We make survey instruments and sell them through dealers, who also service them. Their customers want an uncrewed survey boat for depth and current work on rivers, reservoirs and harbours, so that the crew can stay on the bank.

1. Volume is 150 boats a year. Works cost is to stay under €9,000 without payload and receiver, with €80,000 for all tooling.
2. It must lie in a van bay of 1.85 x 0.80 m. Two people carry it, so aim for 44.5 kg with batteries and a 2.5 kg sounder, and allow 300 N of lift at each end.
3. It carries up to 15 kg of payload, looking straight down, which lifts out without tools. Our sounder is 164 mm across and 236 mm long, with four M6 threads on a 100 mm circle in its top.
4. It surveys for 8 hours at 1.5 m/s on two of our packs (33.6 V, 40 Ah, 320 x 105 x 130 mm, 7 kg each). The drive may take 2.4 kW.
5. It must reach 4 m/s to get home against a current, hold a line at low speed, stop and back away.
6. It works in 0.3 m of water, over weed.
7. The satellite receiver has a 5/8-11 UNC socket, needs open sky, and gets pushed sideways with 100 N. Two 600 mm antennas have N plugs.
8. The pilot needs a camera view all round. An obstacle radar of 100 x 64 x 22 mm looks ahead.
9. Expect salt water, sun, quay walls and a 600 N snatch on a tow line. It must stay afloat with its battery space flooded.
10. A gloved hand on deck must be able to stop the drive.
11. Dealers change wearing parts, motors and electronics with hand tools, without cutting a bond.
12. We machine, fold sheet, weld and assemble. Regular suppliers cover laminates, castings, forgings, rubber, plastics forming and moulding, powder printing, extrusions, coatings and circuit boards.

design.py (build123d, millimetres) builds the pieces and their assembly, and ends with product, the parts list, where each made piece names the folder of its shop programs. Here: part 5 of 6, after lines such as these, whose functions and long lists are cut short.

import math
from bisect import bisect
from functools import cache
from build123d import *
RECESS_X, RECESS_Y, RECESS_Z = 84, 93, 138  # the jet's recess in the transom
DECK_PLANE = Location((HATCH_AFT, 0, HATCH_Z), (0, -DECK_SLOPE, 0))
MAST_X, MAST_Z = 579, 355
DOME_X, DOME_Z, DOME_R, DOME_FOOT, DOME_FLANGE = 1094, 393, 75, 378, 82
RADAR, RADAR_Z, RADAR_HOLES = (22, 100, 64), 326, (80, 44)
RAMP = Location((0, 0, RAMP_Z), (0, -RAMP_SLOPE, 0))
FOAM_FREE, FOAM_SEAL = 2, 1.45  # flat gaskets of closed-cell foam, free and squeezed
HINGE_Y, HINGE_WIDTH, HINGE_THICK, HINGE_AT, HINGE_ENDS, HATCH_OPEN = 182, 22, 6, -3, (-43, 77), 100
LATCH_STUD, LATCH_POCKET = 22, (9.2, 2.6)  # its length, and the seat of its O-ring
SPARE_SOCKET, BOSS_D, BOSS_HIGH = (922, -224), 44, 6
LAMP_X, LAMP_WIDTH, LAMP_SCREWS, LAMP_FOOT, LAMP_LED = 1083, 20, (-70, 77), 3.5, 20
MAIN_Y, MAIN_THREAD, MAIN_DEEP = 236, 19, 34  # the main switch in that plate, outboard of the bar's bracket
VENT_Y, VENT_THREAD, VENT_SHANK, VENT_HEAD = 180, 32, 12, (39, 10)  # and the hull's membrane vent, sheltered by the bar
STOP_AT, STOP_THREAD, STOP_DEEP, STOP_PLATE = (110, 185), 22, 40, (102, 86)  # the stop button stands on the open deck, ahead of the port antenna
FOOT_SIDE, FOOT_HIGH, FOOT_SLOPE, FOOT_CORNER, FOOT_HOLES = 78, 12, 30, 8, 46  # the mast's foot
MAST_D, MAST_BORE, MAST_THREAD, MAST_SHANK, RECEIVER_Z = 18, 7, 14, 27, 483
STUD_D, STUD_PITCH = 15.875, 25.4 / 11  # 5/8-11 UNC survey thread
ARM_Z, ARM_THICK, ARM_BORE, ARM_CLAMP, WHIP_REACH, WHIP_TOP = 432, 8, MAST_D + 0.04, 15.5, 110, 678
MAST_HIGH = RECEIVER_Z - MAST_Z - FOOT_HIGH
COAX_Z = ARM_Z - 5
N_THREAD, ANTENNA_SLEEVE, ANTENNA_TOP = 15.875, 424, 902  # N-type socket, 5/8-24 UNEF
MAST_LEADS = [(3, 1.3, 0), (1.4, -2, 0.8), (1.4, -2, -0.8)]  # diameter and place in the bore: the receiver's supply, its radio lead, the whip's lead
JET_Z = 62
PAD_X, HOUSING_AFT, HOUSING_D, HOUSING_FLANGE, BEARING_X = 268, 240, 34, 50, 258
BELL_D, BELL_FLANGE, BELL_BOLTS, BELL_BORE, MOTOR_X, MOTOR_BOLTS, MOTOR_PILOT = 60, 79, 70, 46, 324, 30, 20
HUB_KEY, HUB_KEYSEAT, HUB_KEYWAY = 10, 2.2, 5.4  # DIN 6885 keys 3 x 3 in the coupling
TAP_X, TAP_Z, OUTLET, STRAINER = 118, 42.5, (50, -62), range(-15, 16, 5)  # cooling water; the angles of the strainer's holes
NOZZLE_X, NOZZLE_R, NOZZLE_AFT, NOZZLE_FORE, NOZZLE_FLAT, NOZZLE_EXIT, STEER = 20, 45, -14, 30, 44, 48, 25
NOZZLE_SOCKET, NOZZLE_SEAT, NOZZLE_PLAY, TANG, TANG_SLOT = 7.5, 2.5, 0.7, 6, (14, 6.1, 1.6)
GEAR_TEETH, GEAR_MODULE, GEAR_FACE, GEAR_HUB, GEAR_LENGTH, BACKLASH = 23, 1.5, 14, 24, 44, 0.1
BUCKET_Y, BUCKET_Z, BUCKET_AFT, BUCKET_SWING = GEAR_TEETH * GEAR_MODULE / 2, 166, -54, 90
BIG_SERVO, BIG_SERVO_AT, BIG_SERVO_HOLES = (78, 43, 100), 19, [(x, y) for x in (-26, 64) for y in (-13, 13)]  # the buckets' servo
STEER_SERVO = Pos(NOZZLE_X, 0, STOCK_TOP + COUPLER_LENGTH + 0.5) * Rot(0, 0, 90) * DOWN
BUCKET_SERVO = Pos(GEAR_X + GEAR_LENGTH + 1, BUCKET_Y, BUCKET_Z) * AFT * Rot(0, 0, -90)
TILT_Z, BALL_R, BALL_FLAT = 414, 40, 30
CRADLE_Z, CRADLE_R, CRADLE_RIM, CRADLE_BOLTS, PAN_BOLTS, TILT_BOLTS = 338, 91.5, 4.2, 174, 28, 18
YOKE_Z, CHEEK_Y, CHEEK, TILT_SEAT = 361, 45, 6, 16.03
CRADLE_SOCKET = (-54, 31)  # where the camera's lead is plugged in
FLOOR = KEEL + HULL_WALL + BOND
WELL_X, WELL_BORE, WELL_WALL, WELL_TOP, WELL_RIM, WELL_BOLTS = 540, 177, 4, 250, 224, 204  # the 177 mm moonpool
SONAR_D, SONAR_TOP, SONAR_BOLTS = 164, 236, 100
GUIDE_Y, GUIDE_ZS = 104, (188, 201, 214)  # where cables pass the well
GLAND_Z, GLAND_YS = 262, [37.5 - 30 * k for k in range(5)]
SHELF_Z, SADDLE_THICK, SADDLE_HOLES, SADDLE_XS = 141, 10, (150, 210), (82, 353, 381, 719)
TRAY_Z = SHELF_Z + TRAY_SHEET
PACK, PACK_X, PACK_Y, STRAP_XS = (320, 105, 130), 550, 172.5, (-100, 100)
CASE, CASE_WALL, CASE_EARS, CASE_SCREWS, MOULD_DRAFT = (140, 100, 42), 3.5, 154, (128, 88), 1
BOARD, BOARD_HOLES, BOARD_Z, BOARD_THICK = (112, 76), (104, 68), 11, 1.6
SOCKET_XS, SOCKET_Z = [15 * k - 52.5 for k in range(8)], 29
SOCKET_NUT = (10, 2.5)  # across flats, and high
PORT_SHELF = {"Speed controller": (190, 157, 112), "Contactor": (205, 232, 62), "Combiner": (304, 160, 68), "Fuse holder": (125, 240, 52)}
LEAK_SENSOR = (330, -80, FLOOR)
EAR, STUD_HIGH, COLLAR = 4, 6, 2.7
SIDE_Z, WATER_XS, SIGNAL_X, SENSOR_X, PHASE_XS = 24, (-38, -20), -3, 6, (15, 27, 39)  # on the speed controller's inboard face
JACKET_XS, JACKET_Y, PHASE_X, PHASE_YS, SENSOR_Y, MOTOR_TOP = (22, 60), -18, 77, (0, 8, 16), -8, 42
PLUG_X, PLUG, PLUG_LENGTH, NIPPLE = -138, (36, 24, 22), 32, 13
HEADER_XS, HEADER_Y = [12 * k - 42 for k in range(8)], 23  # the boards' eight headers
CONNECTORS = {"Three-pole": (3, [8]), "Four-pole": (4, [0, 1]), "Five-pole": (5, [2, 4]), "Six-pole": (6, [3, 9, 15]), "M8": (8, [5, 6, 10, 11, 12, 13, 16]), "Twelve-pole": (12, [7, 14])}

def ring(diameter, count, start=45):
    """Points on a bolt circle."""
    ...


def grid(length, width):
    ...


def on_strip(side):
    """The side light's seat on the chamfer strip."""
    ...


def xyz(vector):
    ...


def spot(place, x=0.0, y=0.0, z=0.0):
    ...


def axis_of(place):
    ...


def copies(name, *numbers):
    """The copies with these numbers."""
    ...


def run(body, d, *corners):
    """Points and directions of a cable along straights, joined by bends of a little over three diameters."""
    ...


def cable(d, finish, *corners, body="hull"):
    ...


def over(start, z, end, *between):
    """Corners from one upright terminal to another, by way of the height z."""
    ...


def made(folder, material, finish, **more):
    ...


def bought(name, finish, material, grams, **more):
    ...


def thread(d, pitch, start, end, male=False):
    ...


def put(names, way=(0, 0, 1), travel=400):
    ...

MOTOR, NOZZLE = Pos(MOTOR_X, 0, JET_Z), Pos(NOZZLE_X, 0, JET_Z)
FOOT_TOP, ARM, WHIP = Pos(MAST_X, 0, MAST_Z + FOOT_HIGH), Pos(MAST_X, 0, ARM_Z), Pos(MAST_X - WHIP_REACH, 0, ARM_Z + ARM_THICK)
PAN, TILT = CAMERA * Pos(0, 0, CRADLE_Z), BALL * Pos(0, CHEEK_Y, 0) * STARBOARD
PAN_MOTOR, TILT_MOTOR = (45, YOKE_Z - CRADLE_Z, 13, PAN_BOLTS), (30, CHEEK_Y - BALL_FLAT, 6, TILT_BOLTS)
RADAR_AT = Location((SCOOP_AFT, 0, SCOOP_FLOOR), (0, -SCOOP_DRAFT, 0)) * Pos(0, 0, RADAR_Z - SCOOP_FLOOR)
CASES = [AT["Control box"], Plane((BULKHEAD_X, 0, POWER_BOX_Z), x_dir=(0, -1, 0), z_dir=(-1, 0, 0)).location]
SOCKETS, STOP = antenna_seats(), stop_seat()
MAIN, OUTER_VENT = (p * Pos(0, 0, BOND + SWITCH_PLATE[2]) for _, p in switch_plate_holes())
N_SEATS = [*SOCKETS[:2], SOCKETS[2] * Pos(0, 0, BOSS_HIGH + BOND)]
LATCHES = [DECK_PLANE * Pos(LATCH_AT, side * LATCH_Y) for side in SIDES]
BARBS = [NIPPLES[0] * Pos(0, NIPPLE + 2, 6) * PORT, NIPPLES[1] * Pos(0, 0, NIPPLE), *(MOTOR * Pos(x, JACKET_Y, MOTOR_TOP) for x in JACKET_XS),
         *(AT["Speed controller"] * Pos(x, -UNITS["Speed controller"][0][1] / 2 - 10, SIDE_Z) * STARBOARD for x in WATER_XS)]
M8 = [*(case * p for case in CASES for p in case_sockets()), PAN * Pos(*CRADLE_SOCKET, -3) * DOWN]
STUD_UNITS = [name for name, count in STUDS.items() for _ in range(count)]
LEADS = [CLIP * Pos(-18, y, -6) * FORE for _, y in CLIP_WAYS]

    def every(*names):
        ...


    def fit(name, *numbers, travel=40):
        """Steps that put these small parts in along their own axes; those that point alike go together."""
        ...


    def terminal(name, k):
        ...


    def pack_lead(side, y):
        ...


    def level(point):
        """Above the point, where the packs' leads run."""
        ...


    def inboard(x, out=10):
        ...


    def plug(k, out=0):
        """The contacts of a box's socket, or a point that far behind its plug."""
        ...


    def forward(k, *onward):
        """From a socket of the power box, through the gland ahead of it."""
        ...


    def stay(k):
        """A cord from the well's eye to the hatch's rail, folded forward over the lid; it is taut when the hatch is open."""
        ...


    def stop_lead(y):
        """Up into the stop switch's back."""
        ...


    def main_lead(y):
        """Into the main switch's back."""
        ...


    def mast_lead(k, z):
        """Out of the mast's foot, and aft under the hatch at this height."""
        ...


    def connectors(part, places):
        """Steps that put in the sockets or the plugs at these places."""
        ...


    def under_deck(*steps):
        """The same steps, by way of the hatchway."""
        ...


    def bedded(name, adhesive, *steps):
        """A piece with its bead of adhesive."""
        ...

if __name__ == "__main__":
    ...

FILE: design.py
    def box(k):
        """Steps that build the control box (1) or the power box (2)."""
        up, first = axis_of(CASES[k - 1]), 4 * k - 3
        return {"group": f"box {k}", "steps": [
            {"put": [f"Case-{k}"]}, put([("Control board-1", "Power board-1")[k - 1]], up, 50), *fit("Board screw", *range(first, first + 4)), *connectors("socket", range(8 * k - 8, 8 * k)),
            *fit("Socket nut", *range(8 * k - 7, 8 * k + 1), travel=10),
            put([f"Case gasket-{k}"], up, 20), put([f"Case lid-{k}"], up, 20), *fit("Lid screw", *range(first, first + 4))]}

    AHEAD, ASTERN, BELOW, ABOVE, TO_PORT, TO_STARBOARD = (1, 0, 0), (-1, 0, 0), (0, 0, -1), (0, 0, 1), (0, 1, 0), (0, -1, 0)
    YELLOW, WHITE, STEEL, BLACK, NYLON = "#f0a020 paint", "#eeeeee paint", "stainless steel 316", "black plastic", "#c9cbcd plastic"
    ALLOY, SHEET, ANODISED, CABLE = "aluminium 6061-T6", "aluminium 5052-H32", "#2c2c2e anodised", "black rubber"
    HINGE_PIN, LEAD_Z = spot(DECK_PLANE, HINGE_AT, 0, HINGE_THICK / 2), TRAY_Z + PACK[2] + PLUG[2] / 2
    MOTOR_NAME = "brushless inrunner motor 56 x 84, 280 rpm/V, 33.6 V 2.4 kW, water jacket, winding thermistor, keyed shaft"
    SERVO_NAME = "waterproof servo 40 x 20, 7.4 V, 4.5 N m and 1.5 A at stall, 90 deg/s, steel gears, magnetic encoder, 25T"
    BIG_SERVO_NAME = ("sealed servo 78 x 43 x 100, 18 to 36 V, 30 N m rated, 36 N m and 2 A peak, torque limit programmable by angle, "
                      "180 deg of travel at 8.5 rpm, steel gears, magnetic encoder, keyed 12 mm shaft")
    PAN_NAME, TILT_NAME = (f"hollow-shaft gimbal motor {d} mm, 12 V {watts} W, with driver and magnetic encoder" for d, watts in ((45, 8), (30, 4)))
    HINGE_NAME, SLIP_NAME = "strap hinge 120 x 22, stainless 316", "capsule slip ring 12.4 mm, 12 ways, 2 A"
    # Each antenna and its socket are labelled with their band: control to port, data to starboard
    ANTENNAS = {"Control": "glass-fibre antenna 900 MHz, 5 dBi, 600 mm, N plug", "Data": "glass-fibre antenna 2.4 GHz, 8 dBi, 600 mm, N plug"}
    COUPLING_NAME, N_PITCH = "jaw coupling D25 L30, keyed bores 8, 5 N m", 25.4 / 24
    M8_RATING = {3: "60 V 4 A", 4: "60 V 4 A", 5: "30 V 3 A", 6: "30 V 1.5 A", 8: "30 V 1.5 A", 12: "30 V 1 A"}

    product = {
        "name": "Uncrewed waterjet survey boat",
        "yearly": 150,
        "pieces": {
            "Hull": made("hull", "ABS", YELLOW), "Deck": made("deck", "ABS", YELLOW), "Hatch": made("hatch", "ABS", YELLOW), "Cowl": made("cowl", "ABS", WHITE),
            "Fender": made("fender", "foam", "#303032 rubber"),
            "Grip core": made("grip_core", "PA12", BLACK), "Tow pin": made("tow_pin", STEEL, STEEL), "Stem block": made("stem_block", "PA12", NYLON),
            "Carling": made("carling", SHEET, "aluminium"),
            "Hatch frame": made("hatch_frame", SHEET, "aluminium"), "Coaming": made("coaming", "ABS", YELLOW), "Switch plate": made("switch_plate", SHEET, "#55565a paint"),
            "Seal sleeve": made("seal_sleeve", STEEL, "chrome"), "Nozzle fin": made("nozzle_fin", SHEET, "#d4d6d8 anodised aluminium"), "Servo carrier": made("servo_carrier", SHEET, "aluminium"),
            "Hatch rail": made("hatch_rail", "aluminium 6063-T6", "aluminium"), "Hatch beam": made("hatch_beam", "aluminium 6063-T6", "aluminium"),
            "Antenna plate": made("antenna_plate", SHEET, "aluminium"), "Stop plate": made("stop_plate", SHEET, "aluminium"), "Radar gasket": made("radar_gasket", "foam", "black rubber"),
            "Oval cover": made("oval_cover", "PA12", WHITE), "Visor": made("visor", "PA12", WHITE), "Scoop": made("scoop", "ABS", YELLOW),
            "Round cover": made("round_cover", SHEET, YELLOW), "Stern plate": made("stern_plate", SHEET, "#55565a paint"),
            "Stern gasket": made("stern_gasket", "foam", "black rubber"), "Lens gasket": made("lens_gasket", "foam", "black rubber"), "Hatch gasket": made("hatch_gasket", "foam", "black rubber"),
            "Port lens": made("lens", "acrylic", "#c8243c plastic"), "Starboard lens": made("lens", "acrylic", "#2e8b45 plastic"), "Socket boss": made("socket_boss", "ABS", YELLOW),
            "Port bracket": made("port_bracket", STEEL, STEEL), "Starboard bracket": made("starboard_bracket", STEEL, STEEL), "Stern bar": made("stern_bar", STEEL, STEEL),
            "Backing block": made("backing_block", "PA12", NYLON), "Latch knee": made("latch_knee", "PA12", NYLON), "Oval frame": made("oval_frame", "PA12", NYLON),
            "Mast foot": made("mast_foot", ALLOY, ANODISED, threads=[thread(MAST_THREAD, 1.5, (0, 0, 0), (0, 0, FOOT_HIGH))]),
            "Mast plate": made("mast_plate", SHEET, "aluminium"),
            "Mast": made("mast", ALLOY, ANODISED, threads=[thread(MAST_THREAD, 1.5, (0, 0, -MAST_SHANK), (0, 0, -2.65), True), thread(STUD_D, STUD_PITCH, (0, 0, MAST_HIGH + 4.15), (0, 0, MAST_HIGH + 16), True)]),
            "Whip arm": made("whip_arm", ALLOY, ANODISED),
            "Duct": made("duct", "aluminium A356", "black paint"), "Grille": made("grille", STEEL, STEEL), "Wear ring": made("wear_ring", "acetal (POM)", "white plastic"), "Stator": made("stator", "PA12", BLACK),
            "Shaft": made("shaft", STEEL, STEEL), "Impeller": made("impeller", ALLOY, "dark grey anodised aluminium"), "Bearing housing": made("bearing_housing", ALLOY, "anodised aluminium"),
            "Motor bell": made("motor_bell", ALLOY, "anodised aluminium"), "Ride plate": made("ride_plate", SHEET, ANODISED), "Pivot": made("pivot", "acetal (POM)", "white plastic"),
            "Nozzle": made("nozzle", ALLOY, "#d4d6d8 anodised aluminium"), "Stock": made("stock", STEEL, STEEL), "Steering frame": made("steering_frame", "PA12", NYLON),
            "Spindle tube": made("spindle_tube", "phosphor bronze", "phosphor bronze"), "Bucket spindle": made("bucket_spindle", STEEL, STEEL), "Gear": made("gear", "alloy steel 42CrMo4", "zinc steel"),
            "Port bucket": made("port_bucket", "PA12", NYLON), "Starboard bucket": made("starboard_bucket", "PA12", NYLON),
            "Cradle": made("cradle", "ABS", BLACK), "Yoke": made("yoke", "PA12", BLACK), "Port ball": made("port_ball", "PA12", BLACK), "Starboard ball": made("starboard_ball", "PA12", BLACK),
            "Well tube": made("well_tube", "ABS", BLACK), "Well collar": made("well_collar", "ABS", BLACK), "Well rim": made("well_rim", "ABS", BLACK),
            "Sonar mount": made("sonar_mount", "acetal (POM)", "white plastic"), "Bulkhead": made("bulkhead", "ABS", "grey plastic"), "Collision bulkhead": made("collision_bulkhead", "ABS", "grey plastic"),
            "Side float": made("side_float", "foam", "#9fc4dc plastic"), "Bow float": made("bow_float", "foam", "#9fc4dc plastic"), "Saddle": made("saddle", "ABS", "grey plastic"),
            "Cable guide": made("cable_guide", "ABS", BLACK), "Sensor clip": made("sensor_clip", "PA12", BLACK), "Pack stop": made("pack_stop", "ABS", "grey plastic"),
            "Battery tray": made("battery_tray", SHEET, "aluminium"), "Port shelf": made("port_shelf", SHEET, "aluminium"), "Starboard shelf": made("starboard_shelf", SHEET, "aluminium"),
            "Case": made("case", "ABS V0", NYLON), "Case lid": made("case_lid", SHEET, "aluminium"), "Case gasket": made("case_gasket", "foam", "black rubber"),
            "Control board": made("control_board", "FR4", "green plastic"), "Power board": made("power_board", "FR4", "green plastic"),

            "Motor stator": bought(MOTOR_NAME, "#3a5fa8 anodised aluminium", ALLOY, 750, threads=[thread(4, 0.7, (0, y, z), (8, y, z)) for y, z in ring(MOTOR_BOLTS, 4)]),
            "Motor rotor": bought(MOTOR_NAME, "steel", "stainless steel 420", 300),
            "Coupling hub": bought(COUPLING_NAME, "aluminium", ALLOY, 14, threads=[thread(4, 0.7, (0, HUB_KEYWAY, 5), (0, 12.5, 5))]), "Spider": bought(COUPLING_NAME, "red plastic", "TPU", 3),
            "Servo": bought(SERVO_NAME, "#b02a2a anodised aluminium", ALLOY, 72), "Servo output": bought(SERVO_NAME, "steel", "stainless steel 420", 3),
            "Bucket servo": bought(BIG_SERVO_NAME, ANODISED, ALLOY, 780), "Bucket servo output": bought(BIG_SERVO_NAME, "steel", "stainless steel 420", 35),
            "Coupler": bought("servo shaft coupler, 25T to 8 mm", "aluminium", ALLOY, 7, threads=[thread(4, 0.7, (0, 4, 5.5), (0, 7.5, 5.5))]),
            "Pan stator": bought(PAN_NAME, ANODISED, ALLOY, 60, threads=[thread(3, 0.5, (x, y, 0), (x, y, 5.5)) for x, y in ring(PAN_BOLTS, 4)]),
            "Pan rotor": bought(PAN_NAME, ANODISED, ALLOY, 50, threads=[thread(3, 0.5, (x, y, PAN_MOTOR[1]), (x, y, PAN_MOTOR[1] - 5.5)) for x, y in ring(PAN_BOLTS, 4)]),
            "Tilt stator": bought(TILT_NAME, ANODISED, ALLOY, 22, threads=[thread(3, 0.5, (x, y, 0), (x, y, 5.5)) for x, y in ring(TILT_BOLTS, 4)]),
            "Tilt rotor": bought(TILT_NAME, ANODISED, ALLOY, 18, threads=[thread(3, 0.5, (x, y, TILT_MOTOR[1]), (x, y, TILT_MOTOR[1] - 5.5)) for x, y in ring(TILT_BOLTS, 4)]),
            "Slip ring": bought(SLIP_NAME, BLACK, "PC", 6), "Slip ring rotor": bought(SLIP_NAME, BLACK, "PC", 2),
            "Camera": bought("zoom camera module 30 x 30, 12 V 3 W", "#16181c plastic", "PC", 60), "Dome": bought("camera dome bubble 150 mm, hard-coated", "clear", "PC", 105),
            "Radar": bought("millimetre-wave radar 77 GHz, 12 V 3 W, IP67, CAN", BLACK, "PC", 130, threads=[thread(4, 0.7, (0, y, z), (8, y, z)) for y, z in grid(*RADAR_HOLES)]),
            "Sonar": bought("echo sounder and current profiler 164 mm, 12 V 10 W", "#c8282d plastic", "acetal (POM)", 2500,
                            threads=[thread(6, 1, (x, y, SONAR_TOP), (x, y, SONAR_TOP - 11)) for x, y in ring(SONAR_BOLTS, 4)]),
            "Receiver": bought("RTK satellite receiver, 12 V 4 W, 5/8-11 UNC, leads through its mount", "#c4c4c4 plastic", "PC", 850, threads=[thread(STUD_D, STUD_PITCH, (0, 0, 0), (0, 0, 17))]),
            "Whip": bought("UHF whip antenna, M6 stud, with fixed lead", "#9a9a9c plastic", "stainless steel 304", 30, threads=[thread(6, 1, (0, 0, -ARM_THICK - 7), (0, 0, 0), True)]),
            **{f"{link} antenna ferrule": bought(name, "#c8c8c8 anodised aluminium", ALLOY, 110, threads=[thread(N_THREAD, N_PITCH, (0, 0, 5), (0, 0, 16))]) for link, name in ANTENNAS.items()},
            **{f"{link} antenna tube": bought(name, "#94a0ac plastic", "PBT-GF30", 150) for link, name in ANTENNAS.items()},
            "N socket": bought("N flange socket, 5/8-24 UNEF, sealed", "nickel", "brass C360", 35, threads=[thread(N_THREAD, N_PITCH, (0, 0, 5), (0, 0, 15), True)]),
            "Lamp": bought("LED module 10 mm, 12 V 1 W, with resistor", "clear", "PC", 2),
            "Pack": bought("lithium polymer battery 8S in a sealed hard case, 33.6 V 40 Ah, with protection board, thermistor and 80 A fuse", "#2b2d31 plastic", "PC", 7000),
            "Pack plug": bought("keyed anti-spark plug, 2 poles, 110 A", "#e8c020 plastic", "PA6", 35),
            "Strap": bought("battery strap 25 mm with cam buckle", "black fabric", "fabric", 30),
            "Speed controller": bought("water-cooled speed controller 33.6 V 120 A, with precharge, governor, input power limit, telemetry, and overheat cut-out for itself and the motor", "#3a5fa8 anodised aluminium", ALLOY, 380),
            "Contactor": bought("sealed contactor 100 A, coil 12 V 3 W", BLACK, "PBT-GF30", 190),
            "Combiner": bought("dual ideal-diode battery combiner 100 A, with 4 A fused outlet", ANODISED, ALLOY, 170),
            "Fuse holder": bought("sealed blade fuse holder with 3 A fuse, 58 V", BLACK, "PA6", 25), "Terminal boot": bought("insulating boot for an 8 mm stud", "black rubber", "silicone", 1.5),
            "Stop switch": bought("latching stop button 22 mm, twist to release, 12 V 3 A, IP67", "red plastic", "PC", 35, threads=[thread(STOP_THREAD, 1.5, (0, 0, -16), (0, 0, 0), True)]),
            "Switch nut": bought("panel nut M22x1.5", "nickel", "brass C360", 8, threads=[thread(STOP_THREAD, 1.5, (0, 0, 0), (0, 0, 4))]),
            "Main switch": bought("latching push switch 19 mm, 2 poles, 48 V DC 5 A, IP67", BLACK, "PA6-GF30", 18, threads=[thread(MAIN_THREAD, 1, (0, 0, -16), (0, 0, 0), True)]),
            "Main switch nut": bought("panel nut M19x1", "nickel", "brass C360", 3, threads=[thread(MAIN_THREAD, 1, (0, 0, 0), (0, 0, 3))]),
            # A launch that cools the hull's air by 25 K in five minutes draws 3 L/min, at 0.25 kPa: a fifth of what the hatch's gasket holds
            "Vent": bought("screw-in ePTFE membrane vent M32x1.5, 16 L/min at 1.2 kPa, IP68", "#55565a plastic", "PC", 14, threads=[thread(VENT_THREAD, 1.5, (0, 0, -VENT_SHANK), (0, 0, 0), True)]),
            "Vent nut": bought("lock nut M32x1.5", NYLON, "PA6", 2, threads=[thread(VENT_THREAD, 1.5, (0, 0, 0), (0, 0, 5))]),
            "Control radio": bought("control radio 900 MHz, 12 V 2 W", "aluminium", ALLOY, 80), "Data radio": bought("data radio 2.4 GHz, 12 V 7 W", "aluminium", ALLOY, 100),
            "Leak sensor": bought("leak sensor 3.3 V", "blue plastic", "ABS", 8),
            **{f"{kind} socket": bought(f"M8 panel socket, {poles} poles, {M8_RATING[poles]}", "nickel", "brass C360", 5,
                                        threads=[thread(8, 1, (0, 0, 2), (0, 0, 10), True), thread(8, 0.5, (0, 0, -9), (0, 0, 0), True)]) for kind, (poles, _) in CONNECTORS.items()},
            "Socket nut": bought("panel lock nut M8x0.5", "nickel", "brass C360", 0.8, threads=[thread(8, 0.5, (0, 0, 0), (0, 0, SOCKET_NUT[1]))]),
            **{f"{kind} plug": bought(f"field-wired M8 plug, {poles} poles", BLACK, "PA6", 6, threads=[thread(8, 1, (0, 0, 2), (0, 0, 10.5))]) for kind, (poles, _) in CONNECTORS.items()},
            "Receiver socket": bought("M5 cable socket, 4 poles", BLACK, "TPU", 2), "Receiver plug": bought("M5 cable plug, 4 poles", BLACK, "TPU", 2),
            "Whip socket": bought("MMCX cable socket", "brass", "brass C360", 1), "Whip plug": bought("MMCX cable plug", "brass", "brass C360", 1),
            "Deck leaf": bought(HINGE_NAME, STEEL, STEEL, 40), "Hatch leaf": bought(HINGE_NAME, STEEL, STEEL, 75),
            "Latch": bought("eccentric turn latch 48 mm, stainless 316", STEEL, STEEL, 72, threads=[thread(6, 1, (0, 0, -LATCH_STUD), (0, 0, -LATCH_STUD / 2), True)]),
            "Thumb screw": bought("knurled thumb screw DIN 464 M5x16, A4", STEEL, STEEL, 16, threads=[thread(5, 0.8, (0, 0, -16), (0, 0, 0), True)]),
            "Deck nut": bought("flanged blind press-in nut M3, knurled, A4", STEEL, STEEL, 2.5, threads=[thread(3, 0.5, (0, 0, -COLLAR), (0, 0, 7))]),
            **{name: bought("flanged blind press-in nut M4, knurled, A4", STEEL, STEEL, 4.5, threads=[thread(4, 0.7, (0, 0, -COLLAR), (0, 0, 8))]) for name in ("Hinge deck nut", "Bulkhead nut")},
            "Eye bolt": bought("eye bolt M4x18, A4", STEEL, STEEL, 8, threads=[thread(4, 0.7, (0, 0, -18), (0, 0, 0), True)]),
            "Handle": bought("bow handle 104 mm", BLACK, "PA6-GF30", 25), "Keeper": bought("flanged spacer 4.2 x 6 x 12, A4", STEEL, STEEL, 1),
            "Gear pin": bought("spring pin ISO 8752 4x24, stainless", STEEL, "stainless spring steel 301", 1.5),
            "Anode": bought("zinc plate anode 56 x 36 x 5", "zinc", "zinc", 68),
            "Drain socket": bought("drain socket M12x1.5", BLACK, "PA6", 2, threads=[thread(12, 1.5, (0, 0, -10), (0, 0, 2))]),
            "Drain plug": bought("drain plug M12x1.5, with a wing", BLACK, "PA6", 3, threads=[thread(12, 1.5, (0, 0, -10), (0, 0, 0), True)]),
            "Drain seal": bought("sealing washer 12x18x1.5 EPDM", "black rubber", "rubber EPDM", 0.3),
            **{name: bought(f"elastic marine polyurethane adhesive, {ml} ml", "white rubber", "TPU", 1.2 * ml)
               for name, ml in {"Lap adhesive": 280, "Duct bedding": 25, "Frame bedding": 16, "Bulkhead adhesive": 12, "Collision adhesive": 11, "Saddle bedding": 3, "Knee adhesive": 3,
                                "Hatch adhesive": 150, "Carling bedding": 34}.items()},
            "Gland nut": bought("gland lock nut M12x1.5", "nickel", "brass C360", 2, threads=[thread(12, 1.5, (0, 0, 0), (0, 0, 3))]),
            "Cable clip": bought("self-adhesive clip for two leads, 6.5 and 3.5 mm", BLACK, "PA6", 1),
            "Hose end": bought("silicone hose 4 x 7", "#7fb2d8 rubber", "silicone", 0.3),  # the length that sits on a barb; the rest is among the cables
            "Hose clip": bought("ear clamp 7 mm, stainless", STEEL, STEEL, 0.8),
            "Outlet": bought("through-hull hose nipple 5 mm, M6x12", STEEL, STEEL, 4, threads=[thread(6, 1, (0, 0, -12), (0, 0, 0), True)]),
            "Outlet seal": bought("sealing washer 6x10x1.5 EPDM", "black rubber", "rubber EPDM", 0.1),
            "Nipple": bought("elbow hose nipple 5 mm, M6", STEEL, STEEL, 7, threads=[thread(6, 1, (0, 0, -6), (0, 0, 0), True)]),
            "Tail bush": bought("water-lubricated composite bush 6 x 8 x 10", "#8a5a30 plastic", "phenolic laminate", 0.4),

            "Key": bought("parallel key DIN 6885 A 3x3x16, A4", STEEL, STEEL, 1), "Hub key": bought("parallel key DIN 6885 A 3x3x10, A4", STEEL, STEEL, 0.6),
            "Shim": bought("shim ring DIN 988 10x14x1", STEEL, STEEL, 0.6), "Seal spacer": bought("spacer ring 18x22x2", STEEL, STEEL, 2),
            "Circlip": bought("circlip DIN 472 26", "steel", "stainless spring steel 301", 2, flexible=True),
            "Oval seal": bought("self-adhesive closed-cell EPDM sealing tape 12 x 5", "black rubber", "foam", 7),
            "Stay bush": bought("flanged nylon bush 3.2 x 6 x 21", NYLON, "PA6", 0.6),
            "Mast bush": bought("rubber cable bush for a 7 mm hole", "black rubber", "rubber EPDM", 0.4), "Mast grommet": bought("rubber bush for a 5 mm hole", "black rubber", "rubber EPDM", 0.1),
            **{f"Bearing {race}": bought("ball bearing 6000-2RS, 10x26x8, stainless", STEEL, "stainless steel 420", grams) for race, grams in (("outer", 13), ("inner", 6))},
            **{f"Tilt bearing {race}": bought("ball bearing 625-2RS, 5x16x5, stainless", STEEL, "stainless steel 420", grams) for race, grams in (("outer", 3.5), ("inner", 1.5))},
            "Lip seal": bought("lip seal 14x22x4 FKM, stainless spring", "black rubber", "rubber FKM", 2), "Bucket washer": bought("penny washer 4.3x20x1.25, A4", STEEL, STEEL, 3),
            **{name: {"bought": size, "material": "rubber NBR"} for name, size in {
                "Cover seal": "ORING 85x2", "Housing seal": "ORING 31x2", "Spindle seal": "ORING 9.5x1.5", "Dome seal": "ORING 154x2", "Well seal": "ORING 174x3", "Sonar seal": "ORING 115x3",
                "Latch seal": "ORING 6x2"}.items()},
            **{name: {"bought": size} for size, names in {
                "INSERT M3x4": ["Scoop insert", "Oval insert"], "INSERT M4x6": ["Stator insert", "Saddle insert"], "INSERT M5x8": ["Block insert", "Rim insert"],
                "INSERT M3x6": ["Ledge insert"], "INSERT M4x8": ["Frame insert"], "INSERT M8x13": ["Stem insert"], "GLAND M12": ["Gland"]}.items() for name in names},
            **{name: {"bought": size, "material": STEEL, "finish": STEEL} for size, names in {
                "ISO2338 5x20": ["Tilt pin"], "CLINCH M4": ["Clinch nut"],
                "ISO4762 M3x6": ["Servo screw"], "ISO4762 M3x8": ["Pan screw", "Yoke screw", "Tilt screw", "Cradle screw"], "ISO4762 M4x8": ["Tray screw", "Unit screw"],
                "ISO4762 M4x10": ["Radar screw", "Frame screw", "Keeper screw"], "ISO4762 M4x12": ["Motor screw", "Foot screw", "Power box screw"],
                "ISO4762 M4x20": ["Clamp screw", "Stop screw"], "ISO4762 M5x16": ["Stator screw", "Bell screw", "Handle screw"], "ISO4762 M6x30": ["Sonar screw"], "ISO4762 M8x80": ["Tow bolt"],
                "ISO7380 M3x6": ["Cover screw"], "ISO7380 M3x10": ["Cheek screw"], "ISO7380 M3x12": ["Oval screw", "Stern screw", "Lamp screw", "Visor screw"], "ISO7380 M3x16": ["N screw"],
                "ISO7380 M4x10": ["Bucket screw"], "ISO7380 M5x12": ["Bar screw"], "ISO7380 M5x25": ["Bracket screw"], "ISO10642 M4x10": ["Grille screw", "Ride screw", "Anode screw"],
                "ISO10642 M4x12": ["Pivot screw", "Duct screw"], "ISO10642 M4x16": ["Hinge screw"], "ISO10642 M4x20": ["Hinge bolt"], "ISO4026 M4x4": ["Coupler screw"], "ISO4026 M4x6": ["Hub screw"],
                "TAPPING 2.9x9.5": ["Board screw"], "TAPPING 2.9x13": ["Ball screw", "Lid screw"], "ISO4032 M6": ["Outlet nut"], "ISO4035 M14x1.5": ["Mast nut"], "ISO10511 M3": ["N nut"],
                "ISO10511 M4": ["Hinge nut", "Eye nut"], "ISO7040 M6": ["Latch nut"], "ISO7040 M8": ["Impeller nut"], "ISO4035 M6": ["Whip nut"], "ISO4035 M10x1": ["Bearing nut"],
                "ISO7089 M4": ["Hinge washer"], "ISO7089 M5": ["Stator washer"], "ISO7089 M6": ["Latch washer"], "ISO7089 M8": ["Impeller washer"]}.items() for name in names},
        },
        "bodies": {
            "hull": ["Hull-1"],
            "impeller": ["Shaft-1", "Seal sleeve-1", "Key-1", "Hub key-1", "Impeller-1", "Impeller washer-1", "Impeller nut-1", *copies("Bearing inner", 1, 2), "Shim-1", "Bearing nut-1", *copies("Coupling hub", 1, 2),
                         "Spider-1", *every("Hub screw"), "Motor rotor-1"],
            "nozzle": ["Nozzle-1", "Nozzle fin-1", "Stock-1", *copies("Spindle seal", 1, 2), "Coupler-1", "Coupler screw-1", "Servo output-1"],
            "port bucket": ["Port bucket-1", "Bucket spindle-1", *copies("Spindle seal", 3, 4), "Gear-1", "Gear pin-1", "Bucket washer-1", "Bucket screw-1", "Bucket servo output-1"],
            "starboard bucket": ["Starboard bucket-1", "Bucket spindle-2", *copies("Spindle seal", 5, 6), "Gear-2", "Gear pin-2", "Bucket washer-2", "Bucket screw-2"],
            "yoke": ["Yoke-1", "Pan rotor-1", "Slip ring rotor-1", "Tilt stator-1", "Tilt bearing outer-1", *every("Yoke screw", "Cheek screw")],
            "camera": ["Port ball-1", "Starboard ball-1", "Camera-1", "Tilt rotor-1", "Tilt pin-1", "Tilt bearing inner-1", *every("Tilt screw", "Ball screw")],
            "hatch": ["Hatch-1", "Hatch adhesive-1", "Hatch frame-1", *copies("Hatch leaf", 1, 2), *every("Hinge bolt", "Hinge washer", "Hinge nut", "Stay bush"), *copies("Hatch rail", 1, 2), *copies("Hatch beam", 1, 2),
                      "Cable clip-1", "Receiver socket-1", "Receiver plug-1", "Whip socket-1", "Whip plug-1",
                      "Mast foot-1", "Mast plate-1", "Mast bush-1", "Mast grommet-1", "Mast-1", "Whip arm-1", "Whip-1", "Receiver-1", *every("Foot screw", "Mast nut", "Clamp screw", "Whip nut")],
            **{f"{side} latch": [f"{name}-{k}" for name in ("Latch", "Latch washer", "Latch nut")] for k, side in ((1, "port"), (2, "starboard"))},
        },
        "joins": [
            *([f"{adhesive}-1", f"{name}-1", "glue"] for adhesive, names in {
                "Lap adhesive": ["Hull", "Deck"], "Duct bedding": ["Hull", "Duct"], "Frame bedding": ["Hull", "Steering frame"], "Hatch adhesive": ["Hatch", "Hatch frame"], "Carling bedding": ["Deck", "Carling"],
                "Bulkhead adhesive": ["Hull", "Deck", "Bulkhead"], "Collision adhesive": ["Hull", "Deck", "Scoop", "Collision bulkhead"]}.items() for name in names),
            *([name, "Hull-1", "glue"] for name in ["Well tube-1", "Well collar-1", "Stem block-1", "Sensor clip-1", "Drain socket-1", *copies("Backing block", 1, 2)]),
            *([f"Saddle bedding-{k}", name, "glue"] for k in range(1, 9) for name in ("Hull-1", f"Saddle-{k}")),
            *([f"Knee adhesive-{k}", name, "glue"] for k in (1, 2) for name in ("Bulkhead-1", f"Latch knee-{k}")),
            *([name, "Deck-1", "glue"] for name in ["Fender-1", "Cowl-1", "Scoop-1", "Socket boss-1", "Switch plate-1", "Coaming-1", "Oval frame-1",
                                                    "Stop plate-1", "Antenna plate-1", *copies("Latch knee", 1, 2)]),
            *([name, "Hatch-1", "glue"] for name in ["Mast foot-1", *copies("Hatch leaf", 1, 2)]),  # foot and leaves lie in sealant, which shuts their holes
            *([name, "Hatch frame-1", "glue"] for name in [*copies("Hatch rail", 1, 2), *copies("Hatch beam", 1, 2)]),
            *([a, b, "glue"] for a, b in [
                ("Well collar-1", "Well tube-1"), ("Well rim-1", "Well tube-1"), ("Side float-1", "Bulkhead-1"), ("Side float-2", "Bulkhead-1"), ("Bow float-1", "Collision bulkhead-1"),
                ("Cable guide-1", "Well tube-1"), ("Cable guide-2", "Well tube-1"), ("Cable clip-1", "Hatch beam-2"), ("Tail bush-1", "Stator-1"),
                ("Oval seal-1", "Oval frame-1"), ("Seal sleeve-1", "Shaft-1"), ("Nozzle fin-1", "Nozzle-1"),
                ("Lamp-1", "Port lens-1"), ("Lamp-2", "Starboard lens-1"), ("Slip ring-1", "Cradle-1"), ("Slip ring rotor-1", "Yoke-1"), ("Camera-1", "Port ball-1"),
                ("Tilt pin-1", "Starboard ball-1"), ("Tilt bearing outer-1", "Yoke-1"), *((name, "Steering frame-1") for name in every("Spindle tube"))]),
            *([a, b, "press"] for a, b in [
                *zip(every("Hose end"), ("Nipple-1", "Outlet-1", "Motor stator-1", "Motor stator-1", "Speed controller-1", "Speed controller-1")), *((name, "Bulkhead-1") for name in every("Bulkhead nut")),
                *zip(every("Stay bush"), copies("Hatch rail", 1, 2)), ("Tilt bearing inner-1", "Tilt pin-1"), ("Mast bush-1", "Mast-1"), ("Mast grommet-1", "Mast-1"), *((f"Pack plug-{k}", f"Pack-{k}") for k in (1, 2)),
                *((f"{name}-{k}", "Bearing housing-1") for name in ("Lip seal", "Bearing outer") for k in (1, 2)), ("Key-1", "Shaft-1"),
                *((f"Gear pin-{k}", f"{name}-{k}") for name in ("Gear", "Bucket spindle") for k in (1, 2)), *((boot_, f"{name}-1") for boot_, name in zip(every("Terminal boot"), STUD_UNITS)),
                *(pair for name in ("Receiver", "Whip") for pair in ((f"{name} socket-1", "Cable clip-1"), (f"{name} plug-1", "Cable clip-1"), (f"{name} plug-1", f"{name} socket-1"))),
                ("Stem insert-1", "Stem block-1"), ("Hatch gasket-1", "Coaming-1"), ("Leak sensor-1", "Sensor clip-1"), *((name, "Steering frame-1") for name in every("Frame insert")), *((name, "Oval frame-1") for name in every("Ledge insert")),
                *((name, "Stator-1") for name in every("Stator insert")), *((name, "Deck-1") for name in every("Deck nut", "Hinge deck nut")),
                *((name, "Well rim-1") for name in every("Rim insert")), *((name, "Scoop-1") for name in every("Scoop insert")), *((name, "Oval cover-1") for name in every("Oval insert")),
                *((name, f"Backing block-{k // 2 + 1}") for k, name in enumerate(every("Block insert"))), *((name, f"Saddle-{k // 2 + 1}") for k, name in enumerate(every("Saddle insert"))),
                *((name, "Port shelf-1" if k < 2 * len(PORT_SHELF) else "Starboard shelf-1") for k, name in enumerate(every("Clinch nut")))]),
            ["Fender-1", "Grip core-1", "overmould"], ["Whip arm-1", "Mast-1", "clamp"], ["Circlip-1", "Bearing housing-1", "snap"], *([clip, end, "crimp"] for clip, end in zip(every("Hose clip"), every("Hose end"))),
            *([f"Strap-{k + 1}", f"{name}-{k // 2 + 1}", "tie"] for k in range(4) for name in ("Pack", "Battery tray")),  # drawn tight by a cam buckle
        ],
        "joints": [
            {"name": "impeller", "type": "hinge", "on": "hull", "moves": "impeller", "at": [BEARING_X + 8, 0, JET_Z], "axis": [1, 0, 0]},
            {"name": "steer", "type": "hinge", "on": "hull", "moves": "nozzle", "at": [NOZZLE_X, 0, RECESS_Z], "axis": [0, 0, 1], "range": [-STEER, STEER]},
            {"name": "reverse", "type": "hinge", "on": "hull", "moves": "port bucket", "at": [10, BUCKET_Y, BUCKET_Z], "axis": [-1, 0, 0], "range": [0, BUCKET_SWING]},
            {"name": "starboard reverse", "type": "hinge", "on": "hull", "moves": "starboard bucket", "at": [10, -BUCKET_Y, BUCKET_Z], "axis": [1, 0, 0], "range": [0, BUCKET_SWING]},
            {"name": "pan", "type": "hinge", "on": "hull", "moves": "yoke", "at": [DOME_X, 0, CRADLE_Z + 15], "axis": [0, 0, 1]},
            {"name": "tilt", "type": "hinge", "on": "yoke", "moves": "camera", "at": [DOME_X, 0, TILT_Z], "axis": [0, -1, 0], "range": [-15, 75]},
            *({"name": f"{side} latch", "type": "hinge", "on": "hull", "moves": f"{side} latch", "at": xyz(p.position), "axis": axis_of(p), "holds_by": [f"Latch-{k}", f"Latch seal-{k}"]}
              for k, side, p in zip((1, 2), ("port", "starboard"), LATCHES)),
            {"name": "hatch", "type": "hinge", "on": "hull", "moves": "hatch", "at": xyz(HINGE_PIN), "axis": [0, -1, 0], "range": [0, HATCH_OPEN], "holds_by": "hand",
             "after": {"port latch": 180, "starboard latch": 180}},
        ],
        "stops": [{"joint": "hatch", "at": 0, "between": ["Hatch frame-1", "Hatch gasket-1"]}, {"joint": "hatch", "at": HATCH_OPEN, "between": ["Hatch leaf-1", "Deck leaf-1"]}],
        "couples": [{"follows": "starboard reverse", "drive": "reverse", "ratio": 1, "between": ["Gear-2", "Gear-1"]}],
        "drives": [
            # At the packs' nominal 29.6 V the motor reaches 7,750 rpm under the pump's load, on 75 A; the controller governs it to 7,500, and caps its input at 2.4 kW
            {"joint": "impeller", "by": ["Motor stator-1", "Motor rotor-1"], "rated": 2.5, "peak": 3.5, "speed": 45000, "brake": False},
            {"joint": "steer", "by": ["Servo-1", "Servo output-1"], "rated": 1.8, "peak": 4.5, "speed": 90, "brake": False},
            # The cups ask 0.09 N m for each newton of thrust: at full throttle 22.5 N m, and 26 with the friction of tubes, seals and gears; shut, they bear on each other.
            # Within 20 deg of raised they are out of the jet and near the stern bar: there the torque limit is set to 3 N m, which is 40 N at the ribs
            {"joint": "reverse", "by": ["Bucket servo-1", "Bucket servo output-1"], "rated": 30, "peak": 36, "speed": 50, "brake": False},
            {"joint": "pan", "by": ["Pan stator-1", "Pan rotor-1"], "rated": 0.08, "peak": 0.15, "speed": 100, "brake": False},
            {"joint": "tilt", "by": ["Tilt stator-1", "Tilt rotor-1"], "rated": 0.03, "peak": 0.05, "speed": 60, "brake": False},
        ],
        "tools": [{"on": "Sonar mount-1", "at": [WELL_X, 0, SONAR_TOP], "payload_kg": 15}],
        "carries": [{"on": ["Sonar mount-1"], "newtons": 150}],
        # Rails
        #   33.6 V, 85 A peak: two fused packs, each by its plug and two 10 mm2 leads to the combiner; plus through the contactor, minus direct, to the speed controller
        #   33.6 V, 2 A: the speed controller's auxiliary terminal, behind the contactor, through a 3 A fuse to the buckets' servo
        #   33.6 V, 2.5 A: the combiner's 4 A fused outlet through the main switch to the power box, ahead of the contactor, so that the radios outlive a stop;
        #     with the main switch off, both boards and the contactor's coil are dead, and so is all that they feed
        #   12 V, 3 A: a converter on the power board, for the side lights, each behind a 0.5 A fuse, and, on three poles each way of the link, the control box;
        #     1.3 A steady, 2.4 A with the steering servo stalled; its switch then peaks at 2.95 A, under its limit of 3.4 A
        #   12 V, 3 A: a second converter, for sonar, camera, receiver and radar, 2.7 A in all
        #   7.4 V, 1.5 A behind a fuse of its own, and 3.3 V, 0.1 A: converters on the control board, for the steering servo at stall and for the logic
        # Loads; each thin lead is a cable of several cores, its return among them
        #   jet motor: three phase leads and a thermistor lead from the speed controller, which reads speed from back-EMF, takes its throttle from the control box
        #     and reports current, charge used and both temperatures back to it; the pack's voltage reaches the autopilot by a divider, over the link
        #   steering and bucket servos: a lead each from the control box; driver and encoder are inside them
        #   pan and tilt motors, camera: 12 V, CAN and video from the power box, by a plug under the cradle and the slip ring; each motor has its driver and encoder
        #   stop button: in series with the contactor's coil, which a transistor on the control board drives, and so with jet and buckets; it also shuts the steering servo's converter off
        #   radios and leak sensor: a lead each from the control box; coaxial leads to the three N sockets
        #   radar, sonar, receiver: 12 V and CAN from the power box, which passes the bus on by the link; the mast's leads are plugged in under the hatch
        "cables": [
            cable(6.5, "red rubber", pack_lead(-1, -5), (terminal("Combiner", 0).X, -PACK_Y - 5, LEAD_Z), level(terminal("Combiner", 0)), terminal("Combiner", 0)),
            cable(6.5, CABLE, pack_lead(-1, 5), (368, 5 - PACK_Y, LEAD_Z), (368, terminal("Combiner", 1).Y, LEAD_Z), level(terminal("Combiner", 1)), terminal("Combiner", 1)),
            *(cable(6.5, colour, pack_lead(1, y), level(terminal("Combiner", k)), terminal("Combiner", k)) for colour, y, k in (("red rubber", -5, 2), (CABLE, 5, 3))),
            cable(6.5, "red rubber", *over(terminal("Combiner", 4), 228, terminal("Contactor", 0))),
            cable(6.5, "red rubber", *over(terminal("Contactor", 1), 228, terminal("Speed controller", 0))),
            cable(6.5, CABLE, *over(terminal("Combiner", 5), 212, terminal("Speed controller", 1))),
            *(cable(d, colour, inboard(x), inboard(x, out), (MOTOR_X + PHASE_X, y, TRAY_Z + SIDE_Z), spot(MOTOR, PHASE_X, y, MOTOR_TOP))
              for d, colour, x, out, y in zip((3, 5.5, 5.5, 5.5), (CABLE, "red rubber", "yellow rubber", "blue rubber"), (SENSOR_X, *PHASE_XS), (97, 87, 75, 63), (SENSOR_Y, *PHASE_YS))),
            cable(5, CABLE, terminal("Combiner", 6), (terminal("Combiner", 6).X, terminal("Combiner", 6).Y, 244), (210, terminal("Combiner", 6).Y, 244), (130, MAIN_Y + 4, 238), *main_lead(4)),
            cable(5, CABLE, *main_lead(-4)[::-1], (122, MAIN_Y - 4, 238), (215, GUIDE_Y, 244), (330, GUIDE_Y, GUIDE_ZS[2]), (690, GUIDE_Y, GUIDE_ZS[2]), (690, GUIDE_Y, 285), plug(8, 43), plug(8)),
            cable(5, CABLE, plug(14), plug(14, 43), (690, -GUIDE_Y, 285), (690, -GUIDE_Y, GUIDE_ZS[0]), (290, -GUIDE_Y, GUIDE_ZS[0]), (270, -80, plug(7).Z), plug(7, 46), plug(7)),
            cable(4, CABLE, plug(0), plug(0, 36), (plug(0).X, -90, 218), (NOZZLE_X, -90, 218), spot(STEER_SERVO, -10, 0, -32)),
            cable(4, CABLE, plug(1), plug(1, 20), spot(BUCKET_SERVO, 85, 6, -50), spot(BUCKET_SERVO, BIG_SERVO_AT + BIG_SERVO[0] / 2, 6, -50)),
            cable(4, CABLE, *over(terminal("Speed controller", 2), 205, terminal("Fuse holder", 0))),
            cable(4, CABLE, *over(terminal("Fuse holder", 1), 205, spot(BUCKET_SERVO, 0, BIG_SERVO[1] / 2, -39))),
            cable(4, CABLE, plug(2), plug(2, 58), inboard(SIGNAL_X, 188), inboard(SIGNAL_X)),
            cable(4, CABLE, plug(3), plug(3, 26), (plug(3).X, -100, 238), *stop_lead(-4)),
            cable(4, CABLE, terminal("Contactor", 2), *((x, terminal("Contactor", 2).Y, 220) for x in (terminal("Contactor", 2).X, 150)), *stop_lead(4)),
            cable(4, CABLE, plug(4), plug(4, 46), (plug(4).X, LEAK_SENSOR[1], 60), (*LEAK_SENSOR[:2], 60), (*LEAK_SENSOR[:2], FLOOR + 10)),
            *(cable(4, CABLE, plug(k), plug(k, 20), (plug(k).X, plug(k, 20).Y, z), (terminal(name, 0).X, terminal(name, 0).Y, z), terminal(name, 0))
              for k, name, z in ((5, "Data radio", 222), (6, "Control radio", 206))),
            cable(5, CABLE, *over(terminal("Control radio", 1), 256, spot(SOCKETS[0], z=-16))),
            cable(5, CABLE, *over(terminal("Data radio", 1), 242, spot(SOCKETS[1], z=-16))),
            cable(5, CABLE, terminal("Data radio", 2), (terminal("Data radio", 2).X, terminal("Data radio", 2).Y, GUIDE_ZS[2]), (345, -GUIDE_Y, GUIDE_ZS[2]), (660, -GUIDE_Y, GUIDE_ZS[2]), (720, GLAND_YS[4], GLAND_Z), (880, GLAND_YS[4], GLAND_Z),
                  (SPARE_SOCKET[0], GLAND_YS[4], 305), (*SPARE_SOCKET, 305), spot(N_SEATS[2], z=-16)),
            *(cable(3.5, CABLE, *forward(k, (1040, side * 70, 300), spot(on_strip(side), LAMP_LED, 0, -40), spot(on_strip(side), LAMP_LED, 0, FOAM_SEAL + 1))) for k, side in ((9, 1), (15, -1))),
            cable(5, CABLE, *over(plug(10), 300, (WELL_X, 0, WELL_TOP + 20))),
            cable(5, CABLE, *forward(11, (900, GLAND_YS[1], 120), (plug(16).X, plug(16).Y, 120), plug(16))),  # hangs in a loop, which lets the oval cover be lifted and unplugged
            cable(3, CABLE, spot(M8[16], z=-9), spot(PAN, *CRADLE_SOCKET, 17), spot(PAN, -48, 0, 17), spot(PAN, -48, 0, -16), spot(PAN, z=-16), spot(PAN, z=-4.5)),
            cable(5, CABLE, *forward(13, (1180, GLAND_YS[2], GLAND_Z), (1215, 0, RADAR_Z), spot(RADAR_AT, FOAM_SEAL - 10))),
            {"d": 3.5, "finish": CABLE, "through": [
                *run("hull", 3.5, plug(12), plug(12, 34), (670, 60, 276), (670, 60, GUIDE_ZS[1]), (640, GUIDE_Y, GUIDE_ZS[1]), (470, GUIDE_Y, GUIDE_ZS[1]), (400, 70, GUIDE_ZS[1]), (380, 55, 240), (310, 10, 240)),
                ["hull", [256, 0, 264], [0, 0, 1]], ["hatch", xyz(LEADS[0].position), axis_of(LEADS[0])]]},
            cable(3, CABLE, (MAST_X + MAST_LEADS[0][1], 0, RECEIVER_Z + 11), *mast_lead(0, 322), spot(LEADS[0], z=55), spot(LEADS[0], z=36), body="hatch"),
            cable(1.4, CABLE, (MAST_X + MAST_LEADS[1][1], MAST_LEADS[1][2], RECEIVER_Z + 11), *mast_lead(1, 326), spot(LEADS[1], z=55), spot(LEADS[1], z=36), body="hatch"),
            cable(1.4, CABLE, spot(WHIP, 3, 0, COAX_Z - ARM_Z - ARM_THICK), (MAST_X + MAST_LEADS[2][1], 0, COAX_Z), *mast_lead(2, 318),
                  spot(LEADS[1], 0, 10, 55), spot(LEADS[1], 0, 10, -8), spot(LEADS[1], z=-8), spot(LEADS[1]), body="hatch"),
            stay(0), stay(1),
            cable(2, CABLE, spot(PAN, 7, 0, -4.5), spot(PAN, 7, 0, -13), spot(PAN, 48, 0, -13), spot(PAN, 48, 0, 4), spot(PAN, 22.5, 0, 4)),
            *(cable(1.2, colour, (x, 0, YOKE_Z + 4), (x, 0, YOKE_Z + 11), (x, CHEEK_Y - 4, YOKE_Z + 11), (x, CHEEK_Y - 4, TILT_Z - 15), body="yoke") for colour, x in (("red rubber", DOME_X + 0.6), (CABLE, DOME_X + 2))),
            {"d": 2, "finish": CABLE, "through": [
                *run("yoke", 2, (DOME_X - 1.3, 0, YOKE_Z + 4), (DOME_X - 1.3, 0, YOKE_Z + 11), (DOME_X - 1.3, CHEEK_Y + 13, YOKE_Z + 11), (DOME_X, CHEEK_Y + 13, TILT_Z), (DOME_X, CHEEK_Y, TILT_Z)),
                ["camera", [DOME_X, 15, TILT_Z], [0, -1, 0]]]},
            # inside the two boxes, from each socket to its header
            *(cable(1.5, "grey plastic", spot(case_, x, CASE[1] / 2 - 9, SOCKET_Z), spot(case_, x, HEADER_Y + 12, SOCKET_Z), spot(case_, to, HEADER_Y, SOCKET_Z),
                    spot(case_, to, HEADER_Y, BOARD_Z + BOARD_THICK)) for case_ in CASES for x, to in zip(SOCKET_XS, HEADER_XS)),
            # cooling hoses: pump, speed controller, motor, overboard
            cable(7, "#7fb2d8 rubber", spot(BARBS[0]), spot(BARBS[0], z=30), inboard(WATER_XS[0], 47), inboard(WATER_XS[0])),
            cable(7, "#7fb2d8 rubber", inboard(WATER_XS[1]), inboard(WATER_XS[1], 47), (inboard(WATER_XS[1]).X, 85, 218), (MOTOR_X + JACKET_XS[0], JACKET_Y, 218), spot(BARBS[2])),
            cable(7, "#7fb2d8 rubber", *over(spot(BARBS[3]), 200, spot(BARBS[1]), (360, OUTLET[1]))),
        ],
        "order": [
            {"put": ["Hull-1"]}, bedded("Bulkhead", "Bulkhead adhesive", *fit("Bulkhead nut"), *fit("Gland"), *fit("Gland nut"), *fit("Vent", 2), *fit("Vent nut", 2)), put(["@Bulkhead"]),
            bedded("Collision bulkhead", "Collision adhesive", *fit("Vent", 3), *fit("Vent nut", 3)), put(["@Collision bulkhead"]), put([*copies("Side float", 1, 2), "Bow float-1"]),
            {"group": "leak", "steps": [{"put": ["Sensor clip-1"]}, put(["Leak sensor-1"], ABOVE, 40)]}, put(["@leak"]),
            {"put": copies("Saddle bedding", *range(1, 9)), "in_place": "poured"}, put(copies("Saddle", *range(1, 9))),
            *fit("Saddle insert"), *fit("Keeper"), *fit("Keeper screw"), *fit("Drain socket"), *fit("Drain seal"), *fit("Drain plug"),
            {"group": "stem", "steps": [{"put": ["Stem block-1"]}, *fit("Stem insert")]}, {"put": ["@stem"], "path": [[-10, 0, 0], [0, 0, 300]]},
            *(step for k in (1, 2) for step in ({"group": f"block {k}", "steps": [{"put": [f"Backing block-{k}"]}, *fit("Block insert", 2 * k - 1, 2 * k)]}, {"put": [f"@block {k}"], "path": [[10, 0, 0], [0, 0, 300]]})),
            bedded("Steering frame", "Frame bedding", *fit("Frame insert")), {"put": ["@Steering frame"], "path": [[10, 0, 10], [0, 0, 300]]},
            put(["Spindle tube-1"], BELOW, 180), put(copies("Spindle tube", 2, 3), ASTERN, 50),
            put(["Outlet seal-1"], ABOVE, 40), *fit("Outlet"), *fit("Outlet nut", travel=140),

            bedded("Duct", "Duct bedding", *fit("Nipple")), {"put": ["@Duct"], "path": [[3.8, 0, 0.25], [0, 0, 10], [30, 0, 0], [0, 0, 400]]}, *fit("Duct screw"),
            put(["Anode-1"], BELOW, 30), *fit("Anode screw"), put(["Well tube-1"]), put(["Well collar-1"]), put(copies("Cable guide", 1, 2)),
            {"group": "rim", "steps": [{"put": ["Well rim-1"]}, *fit("Rim insert"), *fit("Eye bolt"), *fit("Eye nut")]}, put(["@rim"]),
            # Seal cartridge, shaft and motor go in after the well, as they do when they are changed
            {"group": "cartridge", "steps": [
                {"put": ["Bearing housing-1"]}, put(["Housing seal-1"], ASTERN, 30), put(["Lip seal-1"], AHEAD, 50), put(["Seal spacer-1"], AHEAD, 50), put(["Lip seal-2"], AHEAD, 50),
                *(put([f"Bearing outer-{k}", f"Bearing inner-{k}"], AHEAD, 40) for k in (1, 2)), put(["Circlip-1"], AHEAD, 20)]},
            {"put": ["@cartridge"], "path": [[45, 0, 0], [0, 0, 400]]},
            {"group": "shaft", "steps": [{"put": ["Shaft-1"]}, put(["Seal sleeve-1"], AHEAD, 60), put(["Key-1"], ABOVE, 20)]}, put(["@shaft"], ASTERN, 320),
            put(["Shim-1"], AHEAD, 30), put(["Bearing nut-1"], AHEAD, 30), put(["Hub key-1"], ABOVE, 20), put(["Coupling hub-1"], AHEAD, 30), *fit("Hub screw", 1), put(["Spider-1"], AHEAD, 20),
            {"group": "motor", "steps": [
                {"put": ["Motor bell-1"]}, put(["Motor stator-1", "Motor rotor-1"], AHEAD, 40), *fit("Motor screw", travel=70), put(["Coupling hub-2"], ASTERN, 60), *fit("Hub screw", 2)]},
            {"put": ["@motor"], "path": [[36, 0, 0], [0, 0, 110], [-36, 0, 0], [0, 0, 300]]},
            *({"put": [name], "path": [[24, 0, 0], [0, 2 * y, 0], [0, 0, 400]]} for name, (y, _) in zip(every("Bell screw"), ring(BELL_BOLTS, 4))),
            put(["Grille-1"], BELOW, 30), *fit("Grille screw"), put(["Wear ring-1"], ASTERN, 150), put(["Impeller-1"], ASTERN, 150), put(["Impeller washer-1"], ASTERN, 120), put(["Impeller nut-1"], ASTERN, 120),
            {"group": "stator", "steps": [{"put": ["Stator-1"]}, put(["Tail bush-1"], AHEAD, 40), *fit("Stator insert")]}, put(["@stator"], ASTERN, 120), *fit("Stator washer", travel=110), *fit("Stator screw", travel=110),

            *(step for k in (1, 2) for step in (
                put([f"Gear-{k}"], ABOVE, 100) if k == 1 else {"put": ["Gear-2"], "path": [[GEAR_FACE + 1, 0, 0], [0, -2, 0], [0, 0, 100]]},
                {"group": f"spindle {k}", "steps": [{"put": [f"Bucket spindle-{k}"]}, put([f"Spindle seal-{2 * k + 1}"], AHEAD, 70), put([f"Spindle seal-{2 * k + 2}"], AHEAD, 60)]},
                put([f"@spindle {k}"], ASTERN, 90), *fit("Gear pin", k))),
            put(["Bucket servo-1", "Bucket servo output-1"], AHEAD, 30), *fit("Frame screw", 1, 2, 3, 4),
            {"group": "stock", "steps": [{"put": ["Stock-1"]}, put(["Spindle seal-1"], ABOVE, 40), put(["Spindle seal-2"], ABOVE, 30), put(["Coupler-1"], ABOVE, 20), *fit("Coupler screw", 1)]},
            put(["@stock"], ABOVE, 150), {"group": "nozzle", "steps": [{"put": ["Nozzle-1"]}, put(["Nozzle fin-1"], AHEAD, 60)]},
            {"put": ["@nozzle"], "path": [[0, 0, NOZZLE_PLAY - NOZZLE_SOCKET - 0.3], [-60, 0, 0]]},
            {"group": "ride plate", "steps": [{"put": ["Ride plate-1"]}, put(["Pivot-1"], ABOVE, 20), *fit("Pivot screw")]}, put(["@ride plate"], BELOW, 40), *fit("Ride screw"),
            put(["Port bucket-1"], ASTERN, 60), put(["Starboard bucket-1"], ASTERN, 60), *fit("Bucket washer"), *fit("Bucket screw"),

            box(2), {"put": ["@box 2"], "path": [[-10, 0, 0], [0, 0, 300]]}, *fit("Power box screw", travel=20),

            {"group": "scoop", "steps": [
                {"put": ["Scoop-1"]}, *fit("Scoop insert"), put(["Cover seal-1"], ABOVE, 120), put(["Round cover-1"], ABOVE, 120), *fit("Cover screw"),
                {"put": ["Radar gasket-1"], "path": [[5, 0, 0], [0, 0, 120]]}, {"put": ["Radar-1"], "path": [[14, 0, 0], [0, 0, 120]]}, *fit("Radar screw")]},
            {"group": "deck", "steps": [
                {"put": ["Deck-1"]}, *fit("Deck nut"), *fit("Hinge deck nut"), put(["@scoop"], BELOW, 250), put(["Cowl-1"], ABOVE, 100), put(["Socket boss-1"], ABOVE, 40),
                put(["Stop plate-1", "Antenna plate-1"], BELOW, 140), *fit("N socket"), *fit("N screw"), *fit("N nut"), *fit("Stop switch", travel=60), *fit("Switch nut"),
                put(["Switch plate-1"], axis_of(MAIN), 20), *fit("Main switch", travel=60), *fit("Main switch nut"), *fit("Vent", 1), *fit("Vent nut", 1),
                {"group": "oval frame", "steps": [{"put": ["Oval frame-1"]}, *fit("Ledge insert")]}, put(["@oval frame"], BELOW, 250),
                *(step for k in (1, 2) for step in ({"group": f"knee {k}", "steps": [{"put": [f"Latch knee-{k}"]}, *fit("Latch seal", k)]}, put([f"@knee {k}"], BELOW, 200))),
                bedded("Carling", "Carling bedding"), put(["@Carling"], BELOW, 200), put(["Coaming-1"], ABOVE, 60), put(["Hatch gasket-1"], ABOVE, 60), *fit("Latch"), *fit("Latch washer", travel=20), *fit("Latch nut", travel=20)]},
            {"put": ["Lap adhesive-1"], "in_place": "poured"}, put(["@deck"]), {"put": copies("Knee adhesive", 1, 2), "in_place": "poured"},
            {"group": "fender", "steps": [{"put": ["Grip core-1"]}, {"put": ["Fender-1"], "in_place": "poured"}]}, put(["@fender"]), put(["Tow pin-1"], AHEAD, 60), *fit("Tow bolt", travel=100),
            # The shelves and the steering servo go in after the deck, as they do when they are changed
            {"group": "port shelf", "steps": [
                {"put": ["Port shelf-1"]}, *fit("Clinch nut", *range(1, 9)), put([f"{name}-1" for name in PORT_SHELF], ABOVE, 80), *fit("Unit screw", *range(1, 9)), *fit("Terminal boot")]},
            {"group": "starboard shelf", "steps": [
                {"put": ["Starboard shelf-1"]}, *fit("Clinch nut", *range(9, 15)), put(["Control radio-1", "Data radio-1"], ABOVE, 80), box(1), put(["@box 1"], ABOVE, 80), *fit("Unit screw", *range(9, 15))]},
            *({"put": [f"@{name} shelf"], "turn": {"at": [SADDLE_XS[0] - SADDLE_THICK / 2, 0, SHELF_Z], "axis": [0, -1, 0], "angle": 0.8},
               "path": [[19, 0, 0.2], [0, 0, 35], [360, -side * 2, 0], [0, 0, 76], [0, -side * 46, 0], [0, 0, 300]]} for name, side in (("port", 1), ("starboard", -1))),
            *fit("Tray screw"), put(copies("Battery tray", 1, 2)), *fit("Pack stop"), *fit("Stop screw"), *fit("Hose end"), *fit("Hose clip", 1, 2, 3, 4),
            *under_deck(*fit("Hose clip", 5, 6), *connectors("plug", range(8))), *connectors("plug", range(8, 16)),
            {"group": "steering servo", "steps": [{"put": ["Servo carrier-1"]}, put(["Servo-1", "Servo output-1"], ABOVE, 40), *fit("Servo screw")]},
            {"put": ["@steering servo"], "path": [[0, 0, 6], [40, 0, 0], [0, 0, 200]]}, *fit("Frame screw", 5, 6),
            put(["Port bracket-1", "Starboard bracket-1"], ASTERN, 60), *fit("Bracket screw"), put(["Stern bar-1"], ABOVE, 80), *fit("Bar screw"),
            put(["Stern gasket-1"], axis_of(RAMP), 20), put(["Stern plate-1"], axis_of(RAMP), 20), *fit("Stern screw"),

            put(copies("Lens gasket", 1, 2), ABOVE, 80),
            *(step for k, name in ((1, "Port"), (2, "Starboard")) for step in (
                {"group": f"light {k}", "steps": [{"put": [f"{name} lens-1"]}, put([f"Lamp-{k}"], -Vector(axis_of(on_strip(3 - 2 * k))), 20)]}, put([f"@light {k}"], ABOVE, 80))),
            *fit("Lamp screw"), put(["Visor-1"], ABOVE, 80), *fit("Visor screw"),

            {"group": "ball", "steps": [
                {"put": ["Port ball-1"]}, put(["Tilt stator-1", "Tilt rotor-1"], TO_PORT, 20), *fit("Tilt screw"), put(["Camera-1"], TO_STARBOARD, 40), put(["Starboard ball-1"], TO_STARBOARD, 40), *fit("Ball screw")]},
            {"group": "tilt pin", "steps": [{"put": ["Tilt bearing outer-1", "Tilt bearing inner-1"]}, put(["Tilt pin-1"], TO_PORT, 25)]},  # pressed on the bench, with the inner ring on the anvil
            {"group": "head", "steps": [
                {"put": ["Cradle-1"]}, *connectors("socket", [16]), *fit("Socket nut", 17), put(["Pan stator-1", "Pan rotor-1"], ABOVE, 60), *fit("Pan screw"), put(["Slip ring-1", "Slip ring rotor-1"], BELOW, 50), put(["Yoke-1"], ABOVE, 60), *fit("Yoke screw"),
                put(["@ball"], ABOVE, 80), *fit("Cheek screw"), put(["@tilt pin"], TO_STARBOARD, 50), put(["Dome-1"], ABOVE, 100)]},
            {"group": "oval", "steps": [{"put": ["Oval cover-1"]}, *fit("Oval insert"), put(["Dome seal-1"], BELOW, 20), put(["@head"], BELOW, 120), *fit("Cradle screw"), *connectors("plug", [16])]},
            put(["Oval seal-1"], ABOVE, 60), put(["@oval"], ABOVE, 100), *fit("Oval screw"),

            {"group": "payload", "steps": [{"put": ["Sonar mount-1"]}, put(["Well seal-1", "Sonar seal-1"], BELOW, 20), put(["Sonar-1"], BELOW, 50), *fit("Sonar screw"),
                                           put(copies("Handle", 1, 2), ABOVE, 40), *fit("Handle screw")]},
            put(["@payload"]), *fit("Thumb screw"), put(copies("Pack", 1, 2)), {"put": copies("Strap", 1, 2, 3, 4), "in_place": "tied"}, put(copies("Pack plug", 1, 2), ABOVE, 80),
            {"group": "mast", "steps": [
                {"put": ["Mast-1"]}, put(["Whip arm-1"], BELOW, 100), *fit("Clamp screw"), put(["Mast grommet-1"], ASTERN, 20), put(["Whip-1"], ABOVE, 30), *fit("Whip nut"), put(["Mast foot-1"], BELOW, 45), put(["Receiver-1"], ABOVE, 30)]},
